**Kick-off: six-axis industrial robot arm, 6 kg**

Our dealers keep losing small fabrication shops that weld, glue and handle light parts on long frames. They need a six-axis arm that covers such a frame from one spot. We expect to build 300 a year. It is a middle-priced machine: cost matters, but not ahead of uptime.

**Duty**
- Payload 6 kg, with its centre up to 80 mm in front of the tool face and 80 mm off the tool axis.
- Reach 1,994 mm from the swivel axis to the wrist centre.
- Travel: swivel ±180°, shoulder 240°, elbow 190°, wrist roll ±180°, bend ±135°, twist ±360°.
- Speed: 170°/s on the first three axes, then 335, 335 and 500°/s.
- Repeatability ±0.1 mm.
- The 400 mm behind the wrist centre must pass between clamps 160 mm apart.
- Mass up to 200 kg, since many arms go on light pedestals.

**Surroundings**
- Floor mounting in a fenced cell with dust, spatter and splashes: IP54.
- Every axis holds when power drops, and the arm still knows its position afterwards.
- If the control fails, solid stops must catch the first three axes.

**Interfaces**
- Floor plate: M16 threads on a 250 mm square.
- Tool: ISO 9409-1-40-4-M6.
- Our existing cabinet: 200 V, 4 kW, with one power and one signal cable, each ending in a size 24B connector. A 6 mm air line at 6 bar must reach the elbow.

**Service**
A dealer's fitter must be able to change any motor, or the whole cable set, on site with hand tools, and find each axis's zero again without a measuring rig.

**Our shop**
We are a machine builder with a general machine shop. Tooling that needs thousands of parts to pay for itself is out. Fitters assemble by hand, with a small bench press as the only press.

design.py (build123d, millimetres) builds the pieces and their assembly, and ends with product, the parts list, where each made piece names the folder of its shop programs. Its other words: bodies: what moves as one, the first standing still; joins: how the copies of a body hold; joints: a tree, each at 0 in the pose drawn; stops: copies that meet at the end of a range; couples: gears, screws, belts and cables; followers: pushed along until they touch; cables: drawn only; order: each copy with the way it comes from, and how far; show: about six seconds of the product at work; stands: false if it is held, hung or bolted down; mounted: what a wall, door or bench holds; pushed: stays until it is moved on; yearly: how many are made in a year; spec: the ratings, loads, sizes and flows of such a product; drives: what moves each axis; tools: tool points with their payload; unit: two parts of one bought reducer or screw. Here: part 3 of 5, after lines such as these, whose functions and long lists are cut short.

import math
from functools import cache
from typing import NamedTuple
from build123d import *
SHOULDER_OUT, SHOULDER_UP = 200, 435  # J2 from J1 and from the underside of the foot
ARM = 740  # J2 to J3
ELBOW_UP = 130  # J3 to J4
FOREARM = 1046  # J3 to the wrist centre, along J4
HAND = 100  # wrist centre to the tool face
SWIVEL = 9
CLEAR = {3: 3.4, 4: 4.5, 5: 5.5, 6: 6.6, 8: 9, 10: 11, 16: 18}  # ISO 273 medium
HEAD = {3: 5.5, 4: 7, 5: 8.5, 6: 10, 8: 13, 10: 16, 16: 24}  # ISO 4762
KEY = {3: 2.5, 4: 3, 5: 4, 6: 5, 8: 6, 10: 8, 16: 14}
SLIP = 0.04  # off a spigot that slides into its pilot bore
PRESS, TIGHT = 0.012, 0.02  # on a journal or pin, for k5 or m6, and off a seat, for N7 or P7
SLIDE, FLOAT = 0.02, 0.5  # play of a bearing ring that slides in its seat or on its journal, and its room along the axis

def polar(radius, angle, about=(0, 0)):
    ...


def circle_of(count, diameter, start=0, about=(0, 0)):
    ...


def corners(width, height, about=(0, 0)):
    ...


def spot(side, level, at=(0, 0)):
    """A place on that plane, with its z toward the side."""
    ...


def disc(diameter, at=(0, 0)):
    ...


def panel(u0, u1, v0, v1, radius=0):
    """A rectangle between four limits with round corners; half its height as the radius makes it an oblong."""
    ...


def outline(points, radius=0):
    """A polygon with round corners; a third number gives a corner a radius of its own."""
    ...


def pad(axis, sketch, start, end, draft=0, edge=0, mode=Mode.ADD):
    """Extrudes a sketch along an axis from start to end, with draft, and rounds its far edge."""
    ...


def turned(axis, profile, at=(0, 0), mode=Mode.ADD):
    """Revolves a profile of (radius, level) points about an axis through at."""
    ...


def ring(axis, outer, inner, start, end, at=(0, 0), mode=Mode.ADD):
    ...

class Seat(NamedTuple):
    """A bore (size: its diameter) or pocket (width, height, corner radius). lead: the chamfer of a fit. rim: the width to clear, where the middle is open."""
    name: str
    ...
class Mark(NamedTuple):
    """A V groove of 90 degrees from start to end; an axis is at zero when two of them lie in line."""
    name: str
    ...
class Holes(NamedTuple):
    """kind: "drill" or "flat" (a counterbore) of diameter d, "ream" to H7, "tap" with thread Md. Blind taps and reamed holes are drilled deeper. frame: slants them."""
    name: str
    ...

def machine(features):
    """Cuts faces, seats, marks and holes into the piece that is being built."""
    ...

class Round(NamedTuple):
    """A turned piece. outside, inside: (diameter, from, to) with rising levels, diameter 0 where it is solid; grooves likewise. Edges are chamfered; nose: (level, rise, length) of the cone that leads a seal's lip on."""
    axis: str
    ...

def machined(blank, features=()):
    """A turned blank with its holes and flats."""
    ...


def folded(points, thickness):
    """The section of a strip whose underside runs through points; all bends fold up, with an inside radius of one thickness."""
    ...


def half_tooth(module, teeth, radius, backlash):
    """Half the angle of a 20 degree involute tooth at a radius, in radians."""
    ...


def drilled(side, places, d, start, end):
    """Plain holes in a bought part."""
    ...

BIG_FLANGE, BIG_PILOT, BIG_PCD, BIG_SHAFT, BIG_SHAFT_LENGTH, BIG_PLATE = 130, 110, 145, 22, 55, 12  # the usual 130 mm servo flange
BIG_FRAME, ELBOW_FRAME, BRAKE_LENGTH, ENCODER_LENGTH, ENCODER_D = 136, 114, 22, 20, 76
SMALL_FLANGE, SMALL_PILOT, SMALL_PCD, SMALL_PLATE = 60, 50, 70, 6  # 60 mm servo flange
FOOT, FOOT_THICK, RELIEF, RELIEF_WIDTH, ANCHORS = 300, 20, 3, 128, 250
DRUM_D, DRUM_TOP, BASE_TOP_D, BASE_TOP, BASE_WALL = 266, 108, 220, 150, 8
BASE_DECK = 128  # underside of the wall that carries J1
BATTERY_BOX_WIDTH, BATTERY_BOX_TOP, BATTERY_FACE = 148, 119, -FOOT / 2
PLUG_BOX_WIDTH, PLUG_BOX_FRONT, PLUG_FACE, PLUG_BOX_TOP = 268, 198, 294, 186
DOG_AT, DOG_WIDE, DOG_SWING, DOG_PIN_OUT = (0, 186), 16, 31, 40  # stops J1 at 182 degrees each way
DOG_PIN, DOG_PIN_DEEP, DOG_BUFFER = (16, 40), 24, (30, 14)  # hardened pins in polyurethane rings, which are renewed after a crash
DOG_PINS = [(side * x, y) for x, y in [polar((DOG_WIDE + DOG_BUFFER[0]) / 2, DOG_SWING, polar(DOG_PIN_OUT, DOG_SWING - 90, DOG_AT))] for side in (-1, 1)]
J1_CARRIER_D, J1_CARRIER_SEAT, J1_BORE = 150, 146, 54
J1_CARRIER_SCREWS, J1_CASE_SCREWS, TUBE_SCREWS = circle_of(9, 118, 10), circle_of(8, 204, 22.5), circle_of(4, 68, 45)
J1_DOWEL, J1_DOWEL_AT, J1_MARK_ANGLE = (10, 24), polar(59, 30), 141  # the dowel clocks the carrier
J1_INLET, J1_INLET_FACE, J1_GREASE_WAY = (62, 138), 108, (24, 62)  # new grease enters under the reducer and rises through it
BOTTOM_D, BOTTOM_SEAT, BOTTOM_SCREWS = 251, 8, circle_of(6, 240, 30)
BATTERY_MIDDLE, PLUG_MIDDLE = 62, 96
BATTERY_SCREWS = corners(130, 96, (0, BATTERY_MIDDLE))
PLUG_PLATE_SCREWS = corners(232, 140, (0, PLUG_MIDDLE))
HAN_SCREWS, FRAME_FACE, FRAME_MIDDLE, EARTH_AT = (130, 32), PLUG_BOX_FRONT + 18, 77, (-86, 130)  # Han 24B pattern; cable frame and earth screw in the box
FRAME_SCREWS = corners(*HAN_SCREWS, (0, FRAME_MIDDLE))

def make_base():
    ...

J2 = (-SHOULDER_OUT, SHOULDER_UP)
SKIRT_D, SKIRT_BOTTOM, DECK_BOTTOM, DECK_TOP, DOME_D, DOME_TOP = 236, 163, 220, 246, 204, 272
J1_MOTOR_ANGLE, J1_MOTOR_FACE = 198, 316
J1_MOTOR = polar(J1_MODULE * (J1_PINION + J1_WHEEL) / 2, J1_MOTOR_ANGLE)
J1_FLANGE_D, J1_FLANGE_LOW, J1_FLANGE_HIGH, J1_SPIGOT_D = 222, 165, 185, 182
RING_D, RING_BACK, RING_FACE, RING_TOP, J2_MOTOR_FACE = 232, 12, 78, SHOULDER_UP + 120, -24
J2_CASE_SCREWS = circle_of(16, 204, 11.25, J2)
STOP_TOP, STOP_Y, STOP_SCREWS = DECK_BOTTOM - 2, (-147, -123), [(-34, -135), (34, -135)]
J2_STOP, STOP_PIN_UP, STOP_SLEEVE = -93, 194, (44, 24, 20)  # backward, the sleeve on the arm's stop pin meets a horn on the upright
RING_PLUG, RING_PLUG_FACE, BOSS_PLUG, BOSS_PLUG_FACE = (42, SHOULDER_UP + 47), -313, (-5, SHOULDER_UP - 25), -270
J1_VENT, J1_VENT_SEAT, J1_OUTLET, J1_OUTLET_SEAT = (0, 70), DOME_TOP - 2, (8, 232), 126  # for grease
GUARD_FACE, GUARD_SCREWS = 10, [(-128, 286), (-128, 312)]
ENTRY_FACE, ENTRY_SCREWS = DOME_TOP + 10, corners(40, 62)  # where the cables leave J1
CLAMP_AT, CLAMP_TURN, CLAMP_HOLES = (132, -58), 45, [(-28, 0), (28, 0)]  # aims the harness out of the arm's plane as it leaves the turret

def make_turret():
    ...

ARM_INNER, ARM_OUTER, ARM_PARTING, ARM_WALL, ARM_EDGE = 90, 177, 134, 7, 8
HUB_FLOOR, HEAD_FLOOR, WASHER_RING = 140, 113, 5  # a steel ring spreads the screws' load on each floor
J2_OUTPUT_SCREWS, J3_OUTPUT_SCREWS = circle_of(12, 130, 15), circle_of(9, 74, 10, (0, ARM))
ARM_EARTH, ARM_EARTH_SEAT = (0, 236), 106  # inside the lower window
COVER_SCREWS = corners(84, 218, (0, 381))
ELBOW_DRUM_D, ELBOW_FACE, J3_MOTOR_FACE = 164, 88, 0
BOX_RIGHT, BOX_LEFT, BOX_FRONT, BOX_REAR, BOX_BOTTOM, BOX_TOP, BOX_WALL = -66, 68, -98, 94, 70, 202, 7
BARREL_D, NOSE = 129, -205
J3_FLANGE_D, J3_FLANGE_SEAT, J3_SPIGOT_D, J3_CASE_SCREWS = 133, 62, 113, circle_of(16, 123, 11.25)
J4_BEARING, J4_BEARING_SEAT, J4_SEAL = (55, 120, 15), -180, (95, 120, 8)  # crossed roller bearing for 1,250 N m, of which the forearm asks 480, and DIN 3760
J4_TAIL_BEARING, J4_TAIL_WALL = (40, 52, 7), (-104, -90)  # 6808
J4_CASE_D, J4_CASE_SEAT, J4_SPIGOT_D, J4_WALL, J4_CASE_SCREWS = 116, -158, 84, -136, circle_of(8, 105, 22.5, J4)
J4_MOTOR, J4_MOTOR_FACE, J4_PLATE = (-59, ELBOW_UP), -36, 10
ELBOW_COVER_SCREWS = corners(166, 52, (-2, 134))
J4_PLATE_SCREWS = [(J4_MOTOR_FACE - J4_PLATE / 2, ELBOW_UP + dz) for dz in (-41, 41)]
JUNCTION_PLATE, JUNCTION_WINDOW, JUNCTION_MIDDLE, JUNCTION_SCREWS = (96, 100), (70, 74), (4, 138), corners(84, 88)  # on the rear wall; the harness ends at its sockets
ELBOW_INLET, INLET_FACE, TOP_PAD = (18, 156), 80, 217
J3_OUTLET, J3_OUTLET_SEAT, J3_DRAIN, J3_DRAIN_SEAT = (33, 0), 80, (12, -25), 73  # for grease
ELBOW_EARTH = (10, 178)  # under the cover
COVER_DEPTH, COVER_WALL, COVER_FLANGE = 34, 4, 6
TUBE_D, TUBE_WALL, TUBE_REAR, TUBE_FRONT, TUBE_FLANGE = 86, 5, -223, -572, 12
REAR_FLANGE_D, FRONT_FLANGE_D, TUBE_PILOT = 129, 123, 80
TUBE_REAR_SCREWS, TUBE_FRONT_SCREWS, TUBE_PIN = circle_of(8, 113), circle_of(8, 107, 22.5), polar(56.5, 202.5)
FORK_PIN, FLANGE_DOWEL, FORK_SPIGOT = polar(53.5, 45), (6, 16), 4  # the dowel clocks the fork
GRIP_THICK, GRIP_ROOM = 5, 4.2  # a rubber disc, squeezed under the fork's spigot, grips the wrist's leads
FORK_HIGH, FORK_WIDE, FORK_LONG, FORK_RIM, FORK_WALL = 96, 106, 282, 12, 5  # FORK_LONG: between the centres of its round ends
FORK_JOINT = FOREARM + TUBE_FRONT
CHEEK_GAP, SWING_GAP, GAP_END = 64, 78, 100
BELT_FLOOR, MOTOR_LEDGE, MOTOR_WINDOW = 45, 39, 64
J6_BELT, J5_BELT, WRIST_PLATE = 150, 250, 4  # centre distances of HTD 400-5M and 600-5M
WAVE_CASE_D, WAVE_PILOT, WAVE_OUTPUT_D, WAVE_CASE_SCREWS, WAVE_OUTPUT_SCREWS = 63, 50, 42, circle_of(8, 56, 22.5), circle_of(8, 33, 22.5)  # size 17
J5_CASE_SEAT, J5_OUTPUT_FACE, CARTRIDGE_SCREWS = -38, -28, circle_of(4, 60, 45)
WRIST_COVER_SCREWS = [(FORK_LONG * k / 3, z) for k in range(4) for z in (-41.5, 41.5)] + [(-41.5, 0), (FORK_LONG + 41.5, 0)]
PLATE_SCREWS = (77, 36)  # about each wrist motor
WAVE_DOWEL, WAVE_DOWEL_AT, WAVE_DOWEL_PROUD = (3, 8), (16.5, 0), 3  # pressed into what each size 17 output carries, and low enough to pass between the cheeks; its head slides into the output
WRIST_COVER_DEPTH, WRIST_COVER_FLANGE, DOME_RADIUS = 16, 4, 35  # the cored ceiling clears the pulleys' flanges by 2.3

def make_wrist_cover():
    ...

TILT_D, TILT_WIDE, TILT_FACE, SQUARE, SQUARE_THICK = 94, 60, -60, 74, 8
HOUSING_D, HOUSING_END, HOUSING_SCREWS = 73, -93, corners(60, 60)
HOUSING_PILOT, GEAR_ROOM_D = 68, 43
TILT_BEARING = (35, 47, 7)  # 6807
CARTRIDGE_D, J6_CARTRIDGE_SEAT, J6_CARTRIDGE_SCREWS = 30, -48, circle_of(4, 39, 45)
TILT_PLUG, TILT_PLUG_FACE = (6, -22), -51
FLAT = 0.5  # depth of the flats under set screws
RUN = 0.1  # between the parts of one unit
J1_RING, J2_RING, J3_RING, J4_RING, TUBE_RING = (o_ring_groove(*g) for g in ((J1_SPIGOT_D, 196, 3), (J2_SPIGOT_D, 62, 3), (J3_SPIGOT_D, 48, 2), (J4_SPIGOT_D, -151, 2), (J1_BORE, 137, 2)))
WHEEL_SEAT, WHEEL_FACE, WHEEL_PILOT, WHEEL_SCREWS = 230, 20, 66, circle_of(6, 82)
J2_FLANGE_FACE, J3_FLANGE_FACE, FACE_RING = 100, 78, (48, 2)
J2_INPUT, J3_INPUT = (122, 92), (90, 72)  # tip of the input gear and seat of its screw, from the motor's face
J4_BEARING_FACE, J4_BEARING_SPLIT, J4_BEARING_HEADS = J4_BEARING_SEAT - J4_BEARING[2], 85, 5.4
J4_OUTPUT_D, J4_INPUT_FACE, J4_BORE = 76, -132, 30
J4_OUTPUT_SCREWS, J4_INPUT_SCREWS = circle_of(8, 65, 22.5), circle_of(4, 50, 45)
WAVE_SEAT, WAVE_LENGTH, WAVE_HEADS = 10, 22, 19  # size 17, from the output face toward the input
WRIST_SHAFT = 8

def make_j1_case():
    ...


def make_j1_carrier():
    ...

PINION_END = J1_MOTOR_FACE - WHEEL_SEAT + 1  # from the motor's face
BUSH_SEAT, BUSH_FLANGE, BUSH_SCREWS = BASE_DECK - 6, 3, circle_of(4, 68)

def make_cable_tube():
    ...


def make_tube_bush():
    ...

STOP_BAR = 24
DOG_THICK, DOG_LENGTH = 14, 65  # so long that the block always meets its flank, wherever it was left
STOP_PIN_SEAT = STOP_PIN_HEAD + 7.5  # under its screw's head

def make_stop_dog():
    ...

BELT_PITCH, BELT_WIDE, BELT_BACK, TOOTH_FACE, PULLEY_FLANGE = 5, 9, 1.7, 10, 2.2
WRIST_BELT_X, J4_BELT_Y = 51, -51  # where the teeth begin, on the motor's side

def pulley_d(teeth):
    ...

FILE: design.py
def make_belt(teeth, other, distance):
    """The back of the belt, from a pulley at the origin to one along +X; its teeth are left out"""
    def loop(over):
        a, b = pulley_d(teeth) / 2 + over, pulley_d(other) / 2 + over
        lean = math.degrees(math.acos((a - b) / distance))
        with BuildSketch(mode=Mode.PRIVATE) as sketch:
            with BuildLine():
                ThreePointArc(polar(a, lean), (-a, 0), polar(a, -lean))
                ThreePointArc(polar(b, -lean, (distance, 0)), (distance + b, 0), polar(b, lean, (distance, 0)))
                for turn in (lean, -lean):
                    Line(polar(a, turn), polar(b, turn, (distance, 0)))
            make_face()
        return sketch.sketch

    start = (TOOTH_FACE - BELT_WIDE) / 2
    with BuildPart() as part:
        pad("Z", loop(BELT_BACK), start, start + BELT_WIDE)
        pad("Z", loop(0.01), start, start + BELT_WIDE, mode=Mode.SUBTRACT)
    return part.part


# ---------------------------------------------------------------- drive of J4 (on J4, y from J3); only the rim of the output shaft shows
SHAFT_FLANGE_D, SHAFT_WALL, SHAFT_END_FACE, SLEEVE_D, SLEEVE_SCREWS = 135, J4_BEARING_FACE - 10, J4_BEARING_FACE + 5, 27, circle_of(4, 36)
SHIM = 1  # a pack of shims as drawn; it sets the J4 belt and the mesh of the mitre gears
J4_SHAFT = Round("Y", [(TUBE_PILOT - SLIP, TUBE_REAR - 4, TUBE_REAR), (SHAFT_FLANGE_D, TUBE_REAR, NOSE - 2), (J4_SEAL[0], NOSE - 2, J4_BEARING_FACE - 1), (J4_BEARING_SPLIT - 3, J4_BEARING_FACE - 1, J4_BEARING_FACE),
                       (J4_BEARING[0] - SLIP, J4_BEARING_FACE, SHAFT_END_FACE)], [(75, TUBE_REAR - 4, SHAFT_WALL), (SLEEVE_D, SHAFT_WALL, SHAFT_END_FACE)], edge=0.8, nose=(J4_BEARING_FACE - 1, 1.2, 2.5))
J4_SHAFT_CUTS = [Holes("tube screws", "-Y", TUBE_REAR_SCREWS, 5, TUBE_REAR, 10, "tap"), Holes("dowel", "-Y", [TUBE_PIN], FLANGE_DOWEL[0], TUBE_REAR, 10, "ream"), Holes("sleeve screws", "-Y", SLEEVE_SCREWS, 3, SHAFT_WALL, 6.5, "tap"),
                 Holes("reducer screws", "+Y", J4_OUTPUT_SCREWS, CLEAR[5], J4_BEARING_FACE, J4_BEARING_FACE - SHAFT_WALL, through=True), Mark("zero of J4", "+Z", SHAFT_FLANGE_D / 2, (0, TUBE_REAR - 1), (0, NOSE - 1))]
J4_TAIL, J4_PULLEY_SEAT = J4_TAIL_WALL[0] + 2, J4_BELT_Y - TOOTH_FACE - PULLEY_FLANGE - 9  # shoulder of the bearing, and end of the pulley's hub
SLEEVE_BEARING = (25, 32, 4)  # 6705 in the end of the input shaft: it carries the sleeve, and its seals keep the reducer's grease from the belt
SLEEVE_BEARING_SEAT = J4_BELT_Y - SLEEVE_BEARING[2] - 1
J4_INPUT = Round("Y", [(40 - SLIP, J4_INPUT_FACE - 2.5, J4_INPUT_FACE), (58, J4_INPUT_FACE, J4_INPUT_FACE + 6), (43, J4_INPUT_FACE + 6, J4_TAIL), (J4_TAIL_BEARING[0] + PRESS, J4_TAIL, J4_TAIL + 9),
                       (J4_TAIL_BEARING[0] - 0.07, J4_TAIL + 9, J4_BELT_Y)], [(J4_BORE, J4_INPUT_FACE - 2.5, SLEEVE_BEARING_SEAT), (SLEEVE_BEARING[1] - TIGHT, SLEEVE_BEARING_SEAT, J4_BELT_Y)])
J4_INPUT_CUTS = [Holes("screws", "-Y", J4_INPUT_SCREWS, CLEAR[3], J4_INPUT_FACE, 6, through=True),
                 Seat("flat", "+X", [(J4_PULLEY_SEAT + 4.5, 0)], (9, 24, 3), J4_TAIL_BEARING[0] / 2, J4_TAIL_BEARING[0] / 2 - FLAT)]
SLEEVE = Round("Y", [(44, SHAFT_WALL - 3, SHAFT_WALL), (SLEEVE_D - 0.1, SHAFT_WALL, SHAFT_END_FACE), (SLEEVE_D - 0.5, SHAFT_END_FACE, SLEEVE_BEARING_SEAT - 2),
                     (SLEEVE_BEARING[0] - SLIDE, SLEEVE_BEARING_SEAT - 2, J4_BELT_Y + 4)], [(21, SHAFT_WALL - 3, J4_BELT_Y + 4)])
SLEEVE_CUTS = [Holes("screws", "-Y", SLEEVE_SCREWS, CLEAR[3], SHAFT_WALL - 3, 3, through=True)]

J4_PLATE_CUTS = [Seat("pilot of the motor", "+Y", [(J4_MOTOR[0], 0)], SMALL_PILOT, J4_MOTOR_FACE, J4_MOTOR_FACE - J4_PLATE - 1, 0.5),
                 Holes("motor screws", "+Y", circle_of(4, SMALL_PCD, 45, (J4_MOTOR[0], 0)), 4, J4_MOTOR_FACE, J4_PLATE + 1.5, "tap", True),
                 Holes("housing screws", "-X", [(y, z - ELBOW_UP) for y, z in J4_PLATE_SCREWS], CLEAR[4], BOX_RIGHT - 10, 10 - SHIM, through=True)]


def make_j4_output_shaft():
    return machined(J4_SHAFT, J4_SHAFT_CUTS)


def make_j4_input_shaft():
    return machined(J4_INPUT, J4_INPUT_CUTS)


def make_cable_sleeve():
    return machined(SLEEVE, SLEEVE_CUTS)


def j4_plate_outline():
    x = J4_MOTOR[0]
    half = [(x + 31, 30, 4), (BOX_RIGHT - SHIM, 30, 2.6), (BOX_RIGHT - SHIM, 47, 1), (BOX_RIGHT - 10, 47, 1), (BOX_RIGHT - 10, 31, 4.5), (x - 31, 31, 4)]
    return outline(half + [(u, -v, r) for u, v, r in half[::-1]])


def make_j4_motor_plate():
    with BuildPart() as part:
        pad("Y", j4_plate_outline(), J4_MOTOR_FACE, J4_MOTOR_FACE - J4_PLATE)
        machine(J4_PLATE_CUTS)
    return part.part


# ---------------------------------------------------------------- drives of J5 and J6 (from the wrist centre)
SMALL_BEARING = (8, 22, 7)  # 608-2RS C3, whose seals keep the grease from the belts
MITRE_MODULE, MITRE_TEETH, MITRE_BACK, MITRE_FRONT, MITRE_SCREW = 1.25, 20, 22, 9.5, 18  # distances from the cones' apex
CARTRIDGE_NOSE, CARTRIDGE_SEAT, CARTRIDGE_END = TILT_WIDE / 2 - TILT_BEARING[2], BELT_FLOOR - 2, BELT_FLOOR + 2
J6_CARTRIDGE_END, TOOL_FLANGE_THICK = J6_CARTRIDGE_SEAT - 4, 10
J6_OUTPUT_FACE = TOOL_FLANGE_THICK - HAND


def bearing_bores(start, end):
    _, d, wide = SMALL_BEARING
    deep = wide + 0.05  # the outer rings slide, and have this end play
    return [(d + SLIDE / 2, start, start + deep), (18, start + deep, end - deep), (d + SLIDE / 2, end - deep, end)]


def gear_shaft(axis, start, first, second, end):
    """Two journals from first to second with a collar between them, and a slip fit beyond each."""
    d, _, wide = SMALL_BEARING
    return Round(axis, [(d - 0.02, start, first), (d + 0.008, first, first + wide), (11, first + wide, second - wide), (d + 0.008, second - wide, second), (d - 0.02, second, end)], edge=0.3)


def shaft_flat(side, at, length):
    return Seat("flat", side, [at], (length, 14, 3) if side[1] == "Z" else (14, length, 3), WRIST_SHAFT / 2, WRIST_SHAFT / 2 - FLAT)


CROSS_CARTRIDGE = Round("X", [(TILT_BEARING[0] - SLIDE, CARTRIDGE_NOSE, TILT_WIDE / 2 + FLOAT), (38, TILT_WIDE / 2 + FLOAT, CHEEK_GAP / 2 + 0.5), (WAVE_PILOT - SLIP, CHEEK_GAP / 2 + 0.5, CARTRIDGE_SEAT), (69, CARTRIDGE_SEAT, CARTRIDGE_END)],
                        bearing_bores(CARTRIDGE_NOSE, CARTRIDGE_END))
CROSS_CARTRIDGE_CUTS = [Holes("screws", "+X", CARTRIDGE_SCREWS, CLEAR[4], CARTRIDGE_END, CARTRIDGE_END - CARTRIDGE_SEAT, through=True)]
CROSS_SHAFT = gear_shaft("X", MITRE_FRONT, CARTRIDGE_NOSE, CARTRIDGE_END, WRIST_BELT_X + TOOTH_FACE)
CROSS_SHAFT_CUTS = [shaft_flat("+Z", (x, 0), 7) for x in (MITRE_SCREW, WRIST_BELT_X + TOOTH_FACE / 2)]
J6_CARTRIDGE = Round("Z", [(47, J6_CARTRIDGE_END, J6_CARTRIDGE_SEAT), (CARTRIDGE_D - SLIP, J6_CARTRIDGE_SEAT, -CARTRIDGE_NOSE)], bearing_bores(J6_CARTRIDGE_END, -CARTRIDGE_NOSE))
J6_CARTRIDGE_CUTS = [Holes("screws", "-Z", J6_CARTRIDGE_SCREWS, CLEAR[3], J6_CARTRIDGE_END, 4, through=True)]
J6_SHAFT = gear_shaft("Z", J6_OUTPUT_FACE + 12, J6_CARTRIDGE_END, -CARTRIDGE_NOSE, -MITRE_FRONT)
J6_SHAFT_CUTS = [shaft_flat("+X", (0, -MITRE_SCREW), 7), shaft_flat("+X", (0, J6_OUTPUT_FACE + 16), 13), Holes("end screw", "-Z", [(0, 0)], 4, J6_OUTPUT_FACE + 12, 9, "tap")]
MITRE_TAP = [Holes("set screw", "+X", [(0, MITRE_SCREW)], 4, 9, 6, "tap", True)]
MOTOR_PLATE_SIZE, MOTOR_SLOT = (92, 63, 8), 7.5


def make_cross_cartridge():
    return machined(CROSS_CARTRIDGE, CROSS_CARTRIDGE_CUTS)


def make_cross_shaft():
    return machined(CROSS_SHAFT, CROSS_SHAFT_CUTS)


def make_j6_cartridge():
    return machined(J6_CARTRIDGE, J6_CARTRIDGE_CUTS)


def make_j6_shaft():
    return machined(J6_SHAFT, J6_SHAFT_CUTS)


@cache
def make_mitre_gear():
    """A stock mitre gear along +Z from its apex, with a gap on +X."""
    m, pitch, lean = MITRE_MODULE, MITRE_MODULE * MITRE_TEETH / 2, math.sqrt(0.5)
    cone, inner = pitch / lean, 0.72
    heel = lambda h: (pitch + h * lean, pitch - h * lean)
    tip, root = heel(m), heel(-1.6 * m)
    with BuildPart() as part:
        turned("Z", [(WRIST_SHAFT / 2, root[1] * inner), (root[0] * inner, root[1] * inner), (tip[0] * inner, tip[1] * inner), tip, root, (9, root[1]), (9, MITRE_BACK), (WRIST_SHAFT / 2, MITRE_BACK)])
        flank = [(r * math.cos(a) - cone, r * math.sin(a)) for h in (-1.25, -0.8, -0.4, 0, 0.5, 1.2) for r in [cone + h * m] for a in [math.pi * m / (2 * cone) - half_tooth(m, 2 * cone / m, r, 0.1)]]
        gap = [Vector(heel(h)[0], side * w, heel(h)[1]) for side in (1, -1) for h, w in flank[::side]]
        cutter = Solid.make_loft([Wire.make_polygon([p * size for p in gap]) for size in (0.65, 1.05)], ruled=True)
        with PolarLocations(0, MITRE_TEETH):
            add(cutter, mode=Mode.SUBTRACT)
        machine(MITRE_TAP)
    return part.part


def motor_plate_outline(pilot, holes):
    w, h, r = MOTOR_PLATE_SIZE
    with BuildSketch(mode=Mode.PRIVATE) as sketch:
        RectangleRounded(w, h, r)
        Circle(pilot / 2, mode=Mode.SUBTRACT)
        with Locations(*corners(*PLATE_SCREWS)):
            SlotOverall(MOTOR_SLOT, CLEAR[4], mode=Mode.SUBTRACT)
        for at in holes:
            add(disc(4, at), mode=Mode.SUBTRACT)
    return sketch.sketch


@cache
def make_wrist_motor_plate():
    with BuildPart() as part:
        pad("Z", motor_plate_outline(SMALL_PILOT + 0.3, circle_of(4, SMALL_PCD, 45)), 0, WRIST_PLATE)
    return part.part


# ---------------------------------------------------------------- output unit and tool flange
SQUARE_CORNER, J6_CASE_SEAT = 5, J6_OUTPUT_FACE + WAVE_SEAT
HOUSING = Round("Z", [(HOUSING_D, HOUSING_END, TILT_FACE - SQUARE_THICK), (103, TILT_FACE - SQUARE_THICK, TILT_FACE), (HOUSING_PILOT - SLIP, TILT_FACE, TILT_FACE + 2.5)],
                [(51, HOUSING_END, J6_CASE_SEAT - 8), (WAVE_PILOT, J6_CASE_SEAT - 8, J6_CASE_SEAT), (WAVE_CASE_D + 0.6, J6_CASE_SEAT, TILT_FACE + 2.5)])
HOUSING_CUTS = [Holes("corner screws", "+Z", HOUSING_SCREWS, CLEAR[4], TILT_FACE, SQUARE_THICK, through=True), Holes("reducer screws", "+Z", WAVE_CASE_SCREWS, 3, J6_CASE_SEAT, 6, "tap"),
                Mark("zero of J6", "-Z", HOUSING_END, (0, 24), (0, HOUSING_D / 2 + 1), 0.6)]
TOOL_FLANGE = Round("Z", [(50 - 0.02, -HAND, J6_OUTPUT_FACE), (20 - SLIP, J6_OUTPUT_FACE, J6_OUTPUT_FACE + 2)], [(25, -HAND, 6 - HAND), (0, 6 - HAND, J6_OUTPUT_FACE + 2)])  # ISO 9409-1-40-4-M6
TOOL_FLANGE_CUTS = [Holes("tool screws", "-Z", circle_of(4, 40, 45), 6, -HAND, TOOL_FLANGE_THICK + 2, "tap", True), Holes("tool pin", "-Z", [(0, -20)], 6, -HAND, TOOL_FLANGE_THICK + 2, "ream", True),
                    Holes("screw heads", "-Z", WAVE_OUTPUT_SCREWS, 6, -HAND, 4, "flat"), Holes("screws", "-Z", WAVE_OUTPUT_SCREWS, CLEAR[3], 4 - HAND, TOOL_FLANGE_THICK - 4, through=True),
                    Holes("J6 dowel", "-Z", [WAVE_DOWEL_AT], WAVE_DOWEL[0], -HAND, TOOL_FLANGE_THICK + 1, "ream", True), Mark("zero of J6", "-Z", -HAND, (0, 21), (0, 26), 0.6)]


def square_outline():
    return panel(-SQUARE / 2, SQUARE / 2, -SQUARE / 2, SQUARE / 2, SQUARE_CORNER)


def make_output_housing():
    with BuildPart() as part:
        add(machined(HOUSING, HOUSING_CUTS))
        pad("Z", square_outline(), HOUSING_END - 1, 0, mode=Mode.INTERSECT)
    return part.part


def make_tool_flange():
    return machined(TOOL_FLANGE, TOOL_FLANGE_CUTS)


# ---------------------------------------------------------------- sheet metal (in the flat's own frame) and the board
PLUG_THICK, PLATE_THICK, SHEET_THICK, PLATE_CORNER = 4, 3, 2, 4
GASKET_THICK, SPACER = 1.5, (5.3, 10, 1)  # ISO 7089 M5 washers let the screws squeeze the foam by a third
BATTERY_PLATE, BOARD_SIZE, BOARD_THICK, BOARD_SCREWS, STANDOFF = (BATTERY_BOX_WIDTH, 114), (100, 70), 1.6, corners(90, 60), (4.2, 10)
BOARD_PLUG, CELL_AT, CELL_PEGS = (38, 0), (10, 12), [(-2.75, -6), (-49.23, 6)]  # the pegs of a Keystone 2460 holder, from its plus
PLUG_PLATE, HAN_ROWS, HAN_CUT_OUT, AIR_INLET = (252, 160), (-30, 30), (112, 36), (88, 0)  # Han 24B bulkhead housings
GUARD_WIDTH, GUARD_HEIGHT, GUARD_WING, GUARD_FOOT, GUARD_HOLE = 76, 70, (24, 70), 26, 14
COVER_FLAT, COVER_WIDTH, COVER_FLARE, SADDLE_OUT = 260, 100, (75, 13), 25
FLARES = [Rot(0, 0, turn) * Pos(COVER_FLAT / 2, 0, 0) * Rot(0, -COVER_FLARE[1], 0) * Pos(SADDLE_OUT, 0, 0) for turn in (180, 0)]  # seats of the harness saddles
CONTACT_WASHER = (5.3, 10, 1)  # its teeth bite through the paint, and earth the cover on the arm
JUNCTION_SOCKET, JUNCTION_SOCKETS, AIR_OUTLET, COUPLER_CLIP = 17, [(20, 24), (20, -1)], (20, -26), (-14, 0)  # on the junction plate
WRIST_LEAD, GRIP_HOLES = 7, [(0, 6), (0, -6)]


def plate_outline(size, holes, windows=()):
    """holes: (diameter, places); windows: sketches."""
    with BuildSketch(mode=Mode.PRIVATE) as sketch:
        RectangleRounded(*size, PLATE_CORNER)
        for d, places in holes:
            with Locations(*places):
                Circle(d / 2, mode=Mode.SUBTRACT)
        for window in windows:
            add(window, mode=Mode.SUBTRACT)
    return sketch.sketch


def about_middle(places):
    u, v = (sum(c) / len(places) for c in zip(*places))
    return [(a - u, b - v) for a, b in places]


def han_windows():
    return [panel(-HAN_CUT_OUT[0] / 2, HAN_CUT_OUT[0] / 2, v - HAN_CUT_OUT[1] / 2, v + HAN_CUT_OUT[1] / 2, 3) for v in HAN_ROWS]


HAN_HOLES = [at for v in HAN_ROWS for at in corners(*HAN_SCREWS, (0, v))]
GUARD_LINE = [polar(GUARD_WING[0], 180 - GUARD_WING[1]), (0, 0), (GUARD_WIDTH, 0), (GUARD_WIDTH, GUARD_FOOT)]
GUARD_HOLES = (-25, 1)  # up from its middle
COVER_LINE = [polar(COVER_FLARE[0], 180 - COVER_FLARE[1], (-COVER_FLAT / 2, 0)), (-COVER_FLAT / 2, 0), (COVER_FLAT / 2, 0), polar(*COVER_FLARE, (COVER_FLAT / 2, 0))]
COVER_HOLES = [(z, y) for y, z in about_middle(COVER_SCREWS)]


def make_battery_plate():
    with BuildPart() as part:
        pad("Z", plate_outline(BATTERY_PLATE, [(CLEAR[5], about_middle(BATTERY_SCREWS)), (STANDOFF[0], BOARD_SCREWS)]), 0, PLATE_THICK)
    return part.part


def gasket_outline():
    return plate_outline(BATTERY_PLATE, [(SPACER[1], about_middle(BATTERY_SCREWS))], [panel(-56, 56, -40, 40, 10)])


def make_battery_gasket():
    with BuildPart() as part:
        pad("Z", gasket_outline(), 0, GASKET_THICK)
    return part.part


def make_connector_plate():
    with BuildPart() as part:
        pad("Z", plate_outline(PLUG_PLATE, [(CLEAR[5], about_middle(PLUG_PLATE_SCREWS)), (4, HAN_HOLES), (12.5, [AIR_INLET])], han_windows()), 0, PLUG_THICK)
    return part.part


def junction_outline():
    return plate_outline(JUNCTION_PLATE, [(CLEAR[4], [*JUNCTION_SCREWS, COUPLER_CLIP]), (JUNCTION_SOCKET + 0.3, JUNCTION_SOCKETS), (12.5, [AIR_OUTLET])])


def make_junction_plate():
    with BuildPart() as part:
        pad("Z", junction_outline(), 0, PLATE_THICK)
    return part.part


def grip_outline():
    """Each lead is pushed in through a slit, so its plug stays on."""
    return disc(TUBE_PILOT - 0.2) - [cut for u, v in GRIP_HOLES for cut in (disc(WRIST_LEAD - 0.6, (u, v)), panel(u - 0.4, u + 0.4, *sorted((v, math.copysign(TUBE_PILOT, v)))))]


def make_lead_grip():
    with BuildPart() as part:
        pad("Z", grip_outline(), 0, GRIP_THICK)
    return part.part


def bottom_outline():
    return disc(BOTTOM_D) - [disc(CLEAR[4], at) for at in BOTTOM_SCREWS]


def make_bottom_plate():
    with BuildPart() as part:
        pad("Z", bottom_outline(), 0, SHEET_THICK)
    return part.part


def make_guard():
    with BuildPart() as part:
        pad("Y", folded(GUARD_LINE, SHEET_THICK), -GUARD_HEIGHT / 2, GUARD_HEIGHT / 2)
        drilled("+X", [(-v, GUARD_HOLE) for v in GUARD_HOLES], CLEAR[5], GUARD_WIDTH, GUARD_WIDTH - SHEET_THICK)
    return part.part


def make_cable_cover():
    with BuildPart() as part:
        pad("Y", folded(COVER_LINE, SHEET_THICK), -COVER_WIDTH / 2, COVER_WIDTH / 2)
        drilled("+Z", COVER_HOLES, CLEAR[5], SHEET_THICK, 0)
        with Locations(*FLARES):
            Cylinder(CLEAR[5] / 2, 3 * SHEET_THICK, mode=Mode.SUBTRACT)
    return part.part


def make_battery_board():
    with BuildPart() as part:
        pad("Z", plate_outline(BOARD_SIZE, [(3.2, BOARD_SCREWS), (2.64, [(CELL_AT[0] + u, side * CELL_AT[1] + v) for side in (1, -1) for u, v in CELL_PEGS])]), 0, BOARD_THICK)
    return part.part


# ---------------------------------------------------------------- standard parts
def hex_socket(across, top, depth):
    pad("Z", outline(circle_of(6, across / math.cos(math.pi / 6))), top, top - depth, mode=Mode.SUBTRACT)


@cache
def make_cap_screw(m, length):
    r, head = m / 2, HEAD[m] / 2
    tip = min(0.12 * m, 0.6)
    with BuildPart() as part:
        turned("Z", [(0, -length), (r - tip, -length), (r, tip - length), (r, 0), (head, 0), (head, 0.9 * m), (head - 0.09 * m, m), (0, m)])
        hex_socket(KEY[m], m, 0.55 * m)
    return part.part


@cache
def make_set_screw(length):
    with BuildPart() as part:
        turned("Z", [(0, -length), (1.5, -length), (2, 0.5 - length), (2, 0), (0, 0)])
        hex_socket(2, 0, 2.3)
    return part.part


@cache
def make_pin(d, length):
    return machined(Round("Z", [(d, 0, length)], edge=d / 10))


@cache
def make_diamond_pin(d, length):
    """Its round half, from z = 0, is pressed in. Its head bears on two lands and is relieved along X, so it clocks a piece that a pilot centres"""
    shank = d + (TIGHT if d >= 6 else PRESS)  # p6, for a hole of H7
    x, y = polar(d / 2, 76)  # corner of a land
    with BuildPart() as part:
        Round("Z", [(shank, 0, length / 2), (d - SLIP, length / 2, length)], edge=d / 10).build()
        for side in (-1, 1):
            pad("Z", outline([(side * u, v) for u, v in ((x, y), (0.4 * d, 0), (x, -y), (d, -y), (d, y))]), length / 2, length, mode=Mode.SUBTRACT)
    return part.part


@cache
def make_washer(bore, d, thick):
    return machined(Round("Z", [(d, 0, thick)], [(bore, 0, thick)], edge=0.05))


def make_ring_terminal():
    with BuildPart() as part:
        pad("Z", disc(10) + panel(-2.5, 2.5, 0, 12) - disc(5.3), 0, 1)
        ring("Y", 6, 4.2, 10, 19, (0, 3))
    return part.part


@cache
def make_grease_plug():
    with BuildPart() as part:
        Round("Z", [(12, -10, 0), (17, 0, 3)]).build()
        hex_socket(6, 3, 7)
    return part.part


def make_shoulder_screw():
    with BuildPart() as part:
        Round("Z", [(8, -13, 0), (9.96, 0, DOG_THICK + 0.3), (16, DOG_THICK + 0.3, DOG_THICK + 7)], edge=0.3).build()
        hex_socket(5, DOG_THICK + 7, 4)
    return part.part


def make_eye_bolt():
    with BuildPart() as part:
        Round("Z", [(8, -13, 0), (20, 0, 6)]).build()
        with Locations((0, 0, 20)):
            Torus(14, 4.5, rotation=(0, 90, 0))
    return part.part


@cache
def make_buffer(d, high, m):
    return machined(Round("Z", [(m, -1.5 * m, 0), (d, 0, high)], edge=1))


@cache
def make_buffer_ring(d, bore, high):
    return machined(Round("Z", [(d, 0, high)], [(bore - 0.2, 0, high)], edge=1))


@cache
def make_edge_guard():
    """It grips the edge of a sheet that lies on z = 0 and ends at x = 0."""
    with BuildPart() as part:
        pad("Y", panel(-9, 3, SHEET_THICK / 2 - 3.5, SHEET_THICK / 2 + 3.5, 3.5) - panel(-10, 0, 0.1, SHEET_THICK - 0.1), -COVER_WIDTH / 2, COVER_WIDTH / 2)
    return part.part


@cache
def make_bearing_ring(size, outer):
    bore, d, wide = size
    play = RUN / 2 * outer
    middle, band = (round(bore + share * (d - bore) + 2 * play, 2) for share in (0.32, 0.7))
    low, high = 0.3 * wide - play, 0.7 * wide + play
    race = [(middle, 0, low), (band, low, high), (middle, high, wide)]
    return machined(Round("Z", [(d, 0, wide)] if outer else race, race if outer else [(bore, 0, wide)], edge=0.3))


@cache
def make_lip_seal(size):
    """Its back lies on z = 0, and its lip points to +Z."""
    r, outer, wide = size[0] / 2, size[1] / 2, size[2]
    with BuildPart() as part:
        turned("Z", [(r + 1, 0), (outer - 0.4, 0), (outer, 0.4), (outer, wide - 0.5), (outer - 0.5, wide), (outer - 1.6, wide), (outer - 1.6, 1.8), (r + 2.6, 1.8), (r + 2.6, wide - 1.5), (r + 1, wide - 1.5), (r - 0.15, wide - 3)])
    return part.part


@cache
def make_o_ring(bore, cord):
    with BuildPart() as part:
        Torus((bore + cord) / 2, cord / 2)
    return part.part


def make_standoff():
    return machined(Round("Z", [(STANDOFF[0], 0, STANDOFF[1])], [(3, 0, STANDOFF[1])], edge=0.05))


@cache
def make_han_socket():
    with BuildPart() as part:
        pad("Z", panel(-70, 70, -21.5, 21.5, 4), 0, 4)
        pad("Z", panel(-60, 60, -21.5, 21.5, 4), 4, 28)
        pad("Z", panel(-56, 56, -17.5, 17.5, 2), 28, 8, mode=Mode.SUBTRACT)
        pad("Z", panel(-49, 49, -16, 16, 2), -14, 22)  # insert with its contacts
        drilled("+Z", [(8 * k - 44, v) for k in range(12) for v in (-7, 7)], 3, 22, 12)
        for v in (-1, 1):  # locking lever
            pad("Z", panel(-45, 45, *sorted((v * 21, v * 25)), 1), 12, 26)
        drilled("+Z", corners(*HAN_SCREWS), CLEAR[4], 4, 0)
    return part.part


@cache
def make_fitting(bore):
    """A push-in union with an M12 thread."""
    with BuildPart() as part:
        Round("Z", [(12, -8, 0), (14, 0, 22)], [(bore, -8, 22)]).build()
        for start, end in ((0, 4), (7, 16)):
            pad("Z", outline(circle_of(6, 17.3)) - disc(bore), start, end)
    return part.part


@cache
def make_lock_nut(m, across):
    with BuildPart() as part:
        pad("Z", outline(circle_of(6, across / math.cos(math.pi / 6))) - disc(m), 0, -3.5)
    return part.part


SOCKET_NOSE, SOCKET_BACK, COUPLER, COUPLER_PLACES = 16, -22, (13, 50), [(-9, -14), (9, -14)]


@cache
def make_junction_socket():
    """It is put through the plate from behind, with its lead on."""
    return machined(Round("Z", [(15, SOCKET_BACK, -3), (21, -3, 0), (JUNCTION_SOCKET, 0, SOCKET_NOSE)]))


@cache
def make_coupler():
    d, half = COUPLER[0], COUPLER[1] / 2
    return machined(Round("Y", [(d - 3, -half, 8 - half), (d, 8 - half, half - 8), (d - 3, half - 8, half)], edge=1))


def make_coupler_clip():
    with BuildPart() as part:
        pad("Y", panel(-17.5, 17.5, -22.5, 0, 3) - [disc(COUPLER[0] - 0.06, at) for at in COUPLER_PLACES], -6, 6)
        drilled("+Z", [(0, 0)], 4, 0, -CLIP_TAP[0].depth)
    return part.part


HARNESS_D, CLAMP_HIGH = 34, 30
# Each cable's diameter and its place in the cable tube of J1, in the inlet of the elbow, and in the frame of the base
J1_LEADS = {"J1 power": (9, (-10, 3)), "J2 power": (9, (-7, -8)), "J1 encoder": (6, (-3, 12)), "J2 encoder": (6, (-2, 2)), "power trunk": (13, (8, -5)), "signal trunk": (11, (7, 8)), "air": (6, (0, -13))}
ELBOW_LEADS = {"J3 power": (7, (8, -8)), "J3 encoder": (6, (11, 1)), "air": (6, (6, 9)), "J4": (7, (-3, 10)), "J5": (WRIST_LEAD, (-5, -9)), "J6": (WRIST_LEAD, (-10, 1)), "earth": (4, (0, 0))}
FRAME_LEADS = {name: (J1_LEADS[name][0], at) for name, at in zip(J1_LEADS, ((7, -10), (21, -10), (-21, -10), (-7, -10), (0, 10), (-21, 10), (21, 10)))}
FRAME_THICK, SADDLE_TAP, CLIP_TAP = 17, [Holes("screw", "+Z", [(0, 0)], 5, 0, 11, "tap")], [Holes("screw", "+Z", [(0, 0)], 4, 0, 8.5, "tap")]
ENTRY_FLANGE, ENTRY_HIGH, ENTRY_RING = 6, 14, (60, 2)


def lead_holes(leads, start, end, axis="Z"):
    for d, at in leads.values():
        pad(axis, disc(d + 0.1, at), start, end, mode=Mode.SUBTRACT)


def make_cable_frame():
    with BuildPart() as part:
        pad("Y", panel(-73.5, 73.5, -29, 29, 4), 0, FRAME_THICK, edge=1)
        lead_holes(FRAME_LEADS, 0, FRAME_THICK, "Y")
        drilled("+Y", corners(*HAN_SCREWS), CLEAR[5], FRAME_THICK, 0)
    return part.part


@cache
def make_harness_saddle():
    with BuildPart() as part:
        pad("X", disc(HARNESS_D + 8, (0, -CLAMP_HIGH)) + panel(-10, 10, -CLAMP_HIGH, 0) - disc(HARNESS_D + 0.2, (0, -CLAMP_HIGH)), -8, 8)
        drilled("+Z", [(0, 0)], 5, 0, -SADDLE_TAP[0].depth)
    return part.part


def make_cable_entry():
    with BuildPart() as part:
        Round("Z", [(88, 0, ENTRY_FLANGE), (52, ENTRY_FLANGE, ENTRY_HIGH)], edge=1).build()
        ring("Z", ENTRY_RING[0] + 2.4 * ENTRY_RING[1], ENTRY_RING[0] - 0.3 * ENTRY_RING[1], 0, 0.8 * ENTRY_RING[1], mode=Mode.SUBTRACT)
        lead_holes(J1_LEADS, 0, ENTRY_HIGH)
        drilled("+Z", ENTRY_SCREWS, CLEAR[4], ENTRY_FLANGE, 0)
    return part.part


def make_harness_clamp():
    with BuildPart() as part:
        pad("Y", panel(-36, 36, 0, 6, 1), -10, 10)
        pad("Y", outline([(-21, 1, 0), (21, 1, 0), (21, CLAMP_HIGH + 21, 20), (-21, CLAMP_HIGH + 21, 20)]), -10, 10)
        pad("Y", disc(HARNESS_D + 0.2, (0, CLAMP_HIGH)), -10, 10, mode=Mode.SUBTRACT)
        drilled("+Z", CLAMP_HOLES, CLEAR[8], 6, 0)
    return part.part


def make_harness_inlet():
    with BuildPart() as part:
        Round("Z", [(68, 0, 5), (46, 5, 24)], [(0, 0, 6), (HARNESS_D + 1, 6, 24)], edge=1).build()
        lead_holes(ELBOW_LEADS, 0, 6)
        drilled("+Z", circle_of(4, 56, 45), CLEAR[4], 5, 0)
    return part.part


# ---------------------------------------------------------------- where things stand
ANCHOR_LENGTH, ANCHOR_SEAT = 40, FOOT_THICK - 1
BASE = Pos(0, 0, ANCHOR_LENGTH - ANCHOR_SEAT)  # the foot lies on the site's tapped plate, which is left out; z = 0 is where the anchor screws end in it
TURRET = BASE * Rot(0, 0, SWIVEL)
LOWER = TURRET * Pos(0, -SHOULDER_OUT, SHOULDER_UP)
ELBOW = LOWER * Pos(0, 0, ARM)
ROLL = ELBOW * Pos(0, 0, ELBOW_UP)
WRIST = ROLL * Pos(0, -FOREARM, 0)
M1, M2, M3 = TURRET * spot("-Z", J1_MOTOR_FACE, J1_MOTOR), TURRET * spot("+X", J2_MOTOR_FACE, J2), ELBOW * spot("+X", J3_MOTOR_FACE) * Rot(0, 0, 90)
M4, M5, M6 = ELBOW * spot("-Y", J4_MOTOR_FACE, J4_MOTOR), WRIST * spot("-X", -MOTOR_LEDGE, (J5_BELT, 0)), WRIST * spot("+X", MOTOR_LEDGE, (J6_BELT, 0))
BIG_MOTORS = [(M1, BIG_FRAME), (M2, BIG_FRAME), (M3, ELBOW_FRAME)]
WHEEL_AT, PINION_AT = TURRET * Rot(0, 0, J1_MOTOR_ANGLE), M1 * Rot(0, 0, -J1_MOTOR_ANGLE)  # a tooth in a gap
J4_INPUT_AT, J6_INPUT_AT = ROLL * Rot(0, 180, 0), WRIST * Rot(0, 0, 180 / MITRE_TEETH)
J5_UNIT, J6_UNIT = WRIST * spot("-X", J5_OUTPUT_FACE), WRIST * Pos(0, 0, J6_OUTPUT_FACE)
WRIST_PULLEYS = [M5 * Pos(0, 0, WRIST_BELT_X - MOTOR_LEDGE), M6 * Pos(0, 0, WRIST_BELT_X - MOTOR_LEDGE),
                 WRIST * spot("+X", -WRIST_BELT_X - TOOTH_FACE), WRIST * spot("-X", WRIST_BELT_X + TOOTH_FACE) * Rot(0, 0, -90)]
SMALL_PULLEY, LARGE_PULLEY = M4 * Pos(0, 0, J4_MOTOR_FACE - J4_BELT_Y), J4_INPUT_AT * spot("+Y", J4_BELT_Y - TOOTH_FACE)
MITRES = [WRIST * spot("+X", 0) * Rot(0, 0, 90), J6_INPUT_AT * spot("-Z", 0)]
SMALL_BEARINGS = [WRIST * spot("+X", CARTRIDGE_NOSE), WRIST * spot("-X", CARTRIDGE_END), WRIST * spot("-Z", -CARTRIDGE_NOSE), WRIST * spot("+Z", J6_CARTRIDGE_END)]
POWER_PLUGS = [m * spot("-Y", -80, (0, 24 - length)) * Rot(0, 0, turn) for (m, length), turn in zip(BIG_MOTORS, (0, 0, 90))]
ENCODER_PLUGS = [m * spot("-Y", -48, (0, -length - BRAKE_LENGTH - 11)) * Rot(0, 0, turn) for (m, length), turn in zip(BIG_MOTORS, (0, 0, 45))]
BATTERY_AT, PLUG_AT = BASE * spot("+X", BATTERY_FACE - SPACER[2] - PLATE_THICK, (0, BATTERY_MIDDLE)), BASE * spot("+Y", PLUG_FACE, (0, PLUG_MIDDLE))
BOARD_AT = BATTERY_AT * Pos(0, 0, STANDOFF[1])
GUARD_AT = TURRET * spot("+Y", GUARD_SCREWS[0][0] - GUARD_HOLE, (GUARD_FACE - GUARD_WIDTH, GUARD_SCREWS[0][1] - GUARD_HOLES[0]))
COVER_AT = LOWER * spot("+X", ARM_OUTER, (0, sum(z for _, z in COVER_SCREWS) / 4)) * Rot(0, 0, 90)
SADDLES, FRAME_AT = [COVER_AT * flare for flare in FLARES], BASE * Pos(0, FRAME_FACE, FRAME_MIDDLE)
EARTHS = [BASE * spot("+Y", FRAME_FACE, EARTH_AT), ELBOW * spot("-X", BOX_RIGHT, ELBOW_EARTH) * Rot(0, 0, -90), LOWER * spot("+X", ARM_EARTH_SEAT, ARM_EARTH)]
CLAMP_PLACE, INLET_AT = TURRET * spot("+Z", DECK_TOP, CLAMP_AT) * Rot(0, 0, CLAMP_TURN), ELBOW * spot("+X", INLET_FACE, ELBOW_INLET)
JUNCTION_AT, STOP_PIN_AT = ELBOW * spot("+Y", BOX_REAR, JUNCTION_MIDDLE), LOWER * Pos(0, 0, STOP_PIN_UP)
JUNCTION_PLUGS = [JUNCTION_AT * Pos(*at, SOCKET_NOSE) * Rot(0, 0, turn) for at, turn in zip(JUNCTION_SOCKETS, (90, 180))]
CLIP_AT = JUNCTION_AT * Pos(*COUPLER_CLIP)
COUPLERS = [CLIP_AT * Pos(u, 0, w) for u, w in COUPLER_PLACES]

GREASE_PLUGS = [TURRET * spot("-Y", RING_PLUG_FACE + 4, RING_PLUG), TURRET * spot("-Y", BOSS_PLUG_FACE + 4, BOSS_PLUG), LOWER * spot("+X", HUB_FLOOR), LOWER * spot("+X", HEAD_FLOOR, (0, ARM)),
                WRIST * spot("-Y", TILT_PLUG_FACE + 2, TILT_PLUG), TURRET * spot("+Z", J1_VENT_SEAT, J1_VENT), TURRET * spot("+X", J1_OUTLET_SEAT, J1_OUTLET), ELBOW * spot("+Y", J3_OUTLET_SEAT, J3_OUTLET),
                ELBOW * spot("+Y", J3_DRAIN_SEAT, J3_DRAIN), BASE * spot("+X", J1_INLET_FACE, J1_INLET)]
BLACK, WHITE, BRIGHT = "blackened steel", "#f3f0ec paint", "zinc steel"
MOTOR_SCREWS, SMALL_SCREWS = circle_of(4, BIG_PCD, 45), circle_of(4, SMALL_PCD, 45)


class Screws(NamedTuple):
    """ISO 4762 screws whose heads bear at level and face the side named, in a frame; room: how far they come from."""
    m: int
    length: int
    body: str
    frame: Location
    side: str
    level: float
    places: list
    finish: str = BLACK
    room: float = 0


# Class 12.9. Set screws, and all of these but the anchor, earth and cover screws, go in with threadlocker, which isn't drawn
SCREWS = {
    "Anchor screw": Screws(16, ANCHOR_LENGTH, "base", BASE, "+Z", ANCHOR_SEAT, corners(ANCHORS, ANCHORS)),
    "J1 carrier screw": Screws(10, 35, "base", BASE, "-Z", BASE_DECK, J1_CARRIER_SCREWS, room=130),
    "Cable tube screw": Screws(5, 16, "base", BASE, "-Z", BASE_DECK - 6, TUBE_SCREWS, room=130),
    "Bush screw": Screws(3, 8, "base", BASE, "-Z", BUSH_SEAT - BUSH_FLANGE, BUSH_SCREWS, BRIGHT),
    "Frame screw": Screws(5, 25, "base", BASE, "+Y", FRAME_FACE + FRAME_THICK, FRAME_SCREWS, BRIGHT, 70),
    "Earth screw": Screws(5, 10, "base", EARTHS[0], "+Z", 1, [(0, 0)], BRIGHT, 85),
    "Bottom plate screw": Screws(4, 8, "base", BASE, "-Z", BOTTOM_SEAT - SHEET_THICK, BOTTOM_SCREWS, BRIGHT, 8),
    "Battery plate screw": Screws(5, 12, "base", BASE, "-X", BATTERY_FACE - SPACER[2] - PLATE_THICK, BATTERY_SCREWS),
    "Connector plate screw": Screws(5, 12, "base", BASE, "+Y", PLUG_FACE + PLUG_THICK, PLUG_PLATE_SCREWS),
    "Socket screw": Screws(4, 8, "base", PLUG_AT, "+Z", PLUG_THICK + 4, HAN_HOLES, BRIGHT, 25),
    "Board screw": Screws(3, 8, "base", BOARD_AT, "+Z", BOARD_THICK, BOARD_SCREWS, BRIGHT),
    "J1 case screw": Screws(10, 40, "turret", TURRET, "-Z", J1_FLANGE_LOW, J1_CASE_SCREWS),
    "Wheel screw": Screws(5, 20, "j1 wheel", WHEEL_AT, "+Z", WHEEL_SEAT + WHEEL_FACE - 9, WHEEL_SCREWS, room=25),
    "Stop block screw": Screws(8, 40, "turret", TURRET, "-Z", STOP_TOP - STOP_BAR, STOP_SCREWS, room=20),
    "Pinion screw": Screws(6, 50, "j1 rotor", M1, "+Z", PINION_END + 4, [(0, 0)]),
    "J1 motor screw": Screws(8, 25, "turret", M1, "-Z", -BIG_PLATE, MOTOR_SCREWS, room=170),
    "Guard screw": Screws(5, 12, "turret", TURRET, "-X", GUARD_FACE - SHEET_THICK, GUARD_SCREWS, BRIGHT),
    "Cable entry screw": Screws(4, 12, "turret", TURRET, "+Z", ENTRY_FACE + ENTRY_FLANGE, ENTRY_SCREWS, room=12),
    "Clamp screw": Screws(8, 16, "turret", CLAMP_PLACE, "+Z", 6, CLAMP_HOLES),
    "J2 case screw": Screws(8, 35, "turret", TURRET, "+X", J2_FLANGE_FACE, J2_CASE_SCREWS, WHITE),
    "J2 motor screw": Screws(8, 25, "turret", M2, "-Z", -BIG_PLATE, MOTOR_SCREWS, room=170),
    "J2 input screw": Screws(6, 50, "j2 rotor", M2, "+Z", J2_INPUT[1] + 1, [(0, 0)], room=60),
    "J2 output screw": Screws(10, 40, "arm", LOWER, "+X", HUB_FLOOR + WASHER_RING, J2_OUTPUT_SCREWS, WHITE, 40),
    "J3 output screw": Screws(8, 35, "arm", LOWER, "+X", HEAD_FLOOR + WASHER_RING, J3_OUTPUT_SCREWS, WHITE, 40),
    "Stop pin screw": Screws(10, 40, "arm", STOP_PIN_AT, "-X", STOP_PIN_SEAT, [(0, 0)], room=10),
    "Arm earth screw": Screws(5, 10, "arm", EARTHS[2], "+Z", 1, [(0, 0)], BRIGHT, 70),
    "Cable cover screw": Screws(5, 12, "arm", LOWER, "+X", ARM_OUTER + SHEET_THICK + CONTACT_WASHER[2], COVER_SCREWS),
    "Lower saddle screw": Screws(5, 12, "arm", SADDLES[0], "+Z", SHEET_THICK, [(0, 0)]),
    "Upper saddle screw": Screws(5, 12, "arm", SADDLES[1], "+Z", SHEET_THICK, [(0, 0)]),
    "J3 case screw": Screws(5, 30, "elbow", ELBOW, "+X", J3_FLANGE_FACE, J3_CASE_SCREWS, room=20),
    "J3 motor screw": Screws(8, 25, "elbow", M3, "-Z", -BIG_PLATE, MOTOR_SCREWS, room=150),
    "J3 input screw": Screws(6, 30, "j3 rotor", M3, "+Z", J3_INPUT[1] + 1, [(0, 0)], room=30),
    "J4 case screw": Screws(5, 45, "elbow", ELBOW, "-Y", J4_BEARING_FACE + J4_BEARING_HEADS, J4_CASE_SCREWS, room=15),
    "J4 input screw": Screws(3, 12, "j4 input", J4_INPUT_AT, "+Y", J4_INPUT_FACE + 6, J4_INPUT_SCREWS, room=80),
    "J4 output screw": Screws(5, 35, "forearm", ROLL, "-Y", SHAFT_WALL, J4_OUTPUT_SCREWS, room=25),
    "Sleeve screw": Screws(3, 8, "forearm", ROLL, "-Y", SHAFT_WALL - 3, SLEEVE_SCREWS, BRIGHT, 35),
    "J4 motor screw": Screws(4, 14, "elbow", M4, "-Z", -SMALL_PLATE, SMALL_SCREWS, room=85),
    "J4 plate screw": Screws(4, 20, "elbow", ELBOW, "-X", BOX_RIGHT - 10, J4_PLATE_SCREWS, room=15),
    "Elbow cover screw": Screws(4, 12, "elbow", ELBOW, "-X", BOX_RIGHT - COVER_FLANGE + 1, ELBOW_COVER_SCREWS, WHITE, 30),
    "Elbow earth screw": Screws(5, 10, "elbow", EARTHS[1], "+Z", 1, [(0, 0)], BRIGHT),
    "Inlet screw": Screws(4, 12, "elbow", INLET_AT, "+Z", 5, circle_of(4, 56, 45), room=20),
    "Junction plate screw": Screws(4, 10, "elbow", JUNCTION_AT, "+Z", PLATE_THICK, JUNCTION_SCREWS, WHITE),
    "Clip screw": Screws(4, 10, "elbow", CLIP_AT, "+Z", PLATE_THICK, [(0, 0)], WHITE),
    "Tube screw": Screws(5, 20, "forearm", ROLL, "-Y", TUBE_REAR - TUBE_FLANGE, TUBE_REAR_SCREWS, WHITE),
    "Fork screw": Screws(5, 20, "forearm", WRIST, "-Y", FORK_JOINT - TUBE_FLANGE, TUBE_FRONT_SCREWS, WHITE),
    "J5 case screw": Screws(3, 14, "forearm", J5_UNIT, "+Z", WAVE_HEADS, WAVE_CASE_SCREWS, room=15),
    "J5 output screw": Screws(3, 14, "hand", WRIST, "+X", J5_OUTPUT_FACE + 8, WAVE_OUTPUT_SCREWS, room=75),
    "Cross cartridge screw": Screws(4, 10, "forearm", WRIST, "+X", CARTRIDGE_END, CARTRIDGE_SCREWS, room=15),
    "J5 motor screw": Screws(4, 10, "forearm", M5, "-Z", -SMALL_PLATE, SMALL_SCREWS, room=75),
    "J6 motor screw": Screws(4, 10, "forearm", M6, "-Z", -SMALL_PLATE, SMALL_SCREWS, room=75),
    "J5 plate screw": Screws(4, 12, "forearm", M5, "+Z", WRIST_PLATE, corners(*PLATE_SCREWS), room=20),
    "J6 plate screw": Screws(4, 12, "forearm", M6, "+Z", WRIST_PLATE, corners(*PLATE_SCREWS), room=20),
    "Right cover screw": Screws(4, 10, "forearm", WRIST, "-X", 0.5 - FORK_WIDE / 2 - WRIST_COVER_FLANGE, WRIST_COVER_SCREWS, WHITE, 12),
    "Left cover screw": Screws(4, 10, "forearm", WRIST, "+X", FORK_WIDE / 2 + WRIST_COVER_FLANGE - 0.5, WRIST_COVER_SCREWS, WHITE, 12),
    "J6 cartridge screw": Screws(3, 10, "hand", WRIST, "-Z", J6_CARTRIDGE_END, J6_CARTRIDGE_SCREWS, room=30),
    "J6 case screw": Screws(3, 14, "hand", J6_UNIT, "+Z", WAVE_HEADS, WAVE_CASE_SCREWS, room=15),
    "Housing screw": Screws(4, 14, "hand", WRIST, "-Z", TILT_FACE - SQUARE_THICK, HOUSING_SCREWS, room=26),
    "J6 input screw": Screws(4, 10, "j6 input", J6_UNIT, "-Z", 9 + RUN, [(0, 0)], room=15),
    "Tool flange screw": Screws(3, 12, "flange", WRIST, "-Z", 4 - HAND, WAVE_OUTPUT_SCREWS, room=5),
}


def screws(name):
    s = SCREWS[name]
    return [s.frame * spot(s.side, s.level, at) * make_cap_screw(s.m, s.length) for at in s.places]


def set_screw(frame, level, shaft, length):
    """A set screw whose tip stands on the flat of a shaft."""
    return frame * spot("+X", shaft / 2 - FLAT + length, (0, level)) * make_set_screw(length)


def diamond_pin(frame, side, level, at, size):
    """With its relief toward the pilot, which lies at the origin."""
    return frame * spot(side, level, at) * Rot(0, 0, math.degrees(math.atan2(at[1], at[0]))) * make_diamond_pin(*size)


def o_ring(frame, axis, groove, at=(0, 0)):
    bore, start, end = groove
    return frame * spot("+" + axis, (start + end) / 2, at) * make_o_ring(bore, round((end - start) / 1.35))


if __name__ == "__main__":
    wrist_cover = make_wrist_cover()
    assembly = Compound(children=[
        BASE * make_base(),  # Base-1
        BATTERY_AT * make_battery_plate(),  # Battery plate-1
        BATTERY_AT * Pos(0, 0, PLATE_THICK) * make_battery_gasket(),  # Battery gasket-1
        *[BATTERY_AT * Pos(*at, PLATE_THICK) * make_washer(*SPACER) for at in about_middle(BATTERY_SCREWS)],  # Spacer
        *[BATTERY_AT * Pos(*at) * make_standoff() for at in BOARD_SCREWS],  # Standoff
        BOARD_AT * make_battery_board(),  # Battery board-1
        PLUG_AT * make_connector_plate(),  # Connector plate-1
        *[PLUG_AT * Pos(0, v, PLUG_THICK) * make_han_socket() for v in HAN_ROWS],  # Base socket
        PLUG_AT * Pos(*AIR_INLET, PLUG_THICK) * make_fitting(6.2),  # Air union-1
        *[at * make_lock_nut(12, 15) for at in (PLUG_AT * Pos(*AIR_INLET), JUNCTION_AT * Pos(*AIR_OUTLET))],  # Lock nut
        BASE * Pos(*DOG_AT, BASE_TOP) * make_stop_dog(),  # Stop dog-1
        BASE * Pos(*DOG_AT, BASE_TOP) * make_shoulder_screw(),  # Dog pivot-1
        *[BASE * Pos(*at, BASE_TOP - DOG_PIN_DEEP) * make_pin(DOG_PIN[0] + PRESS, DOG_PIN[1]) for at in DOG_PINS],  # Dog pin
        *[BASE * Pos(*at, BASE_TOP) * make_buffer_ring(DOG_BUFFER[0], DOG_PIN[0], DOG_BUFFER[1]) for at in DOG_PINS],  # Dog buffer
        diamond_pin(BASE, "+Z", J1_CARRIER_SEAT - J1_DOWEL[1] / 2, J1_DOWEL_AT, J1_DOWEL),  # J1 dowel-1
        BASE * make_j1_carrier(),  # J1 reducer carrier-1
        BASE * make_cable_tube(),  # Cable tube-1
        o_ring(BASE, "Z", TUBE_RING),  # Cable tube O-ring-1
        BASE * make_tube_bush(),  # Tube bush-1
        FRAME_AT * make_cable_frame(),  # Cable frame-1
        *[at * make_ring_terminal() for at in EARTHS],  # Earth terminal
        BASE * Pos(0, 0, BOTTOM_SEAT - SHEET_THICK) * make_bottom_plate(),  # Bottom plate-1
        TURRET * make_turret(),  # Turret-1
        TURRET * make_j1_case(),  # J1 reducer case-1
        o_ring(TURRET, "Z", J1_RING),  # J1 O-ring-1
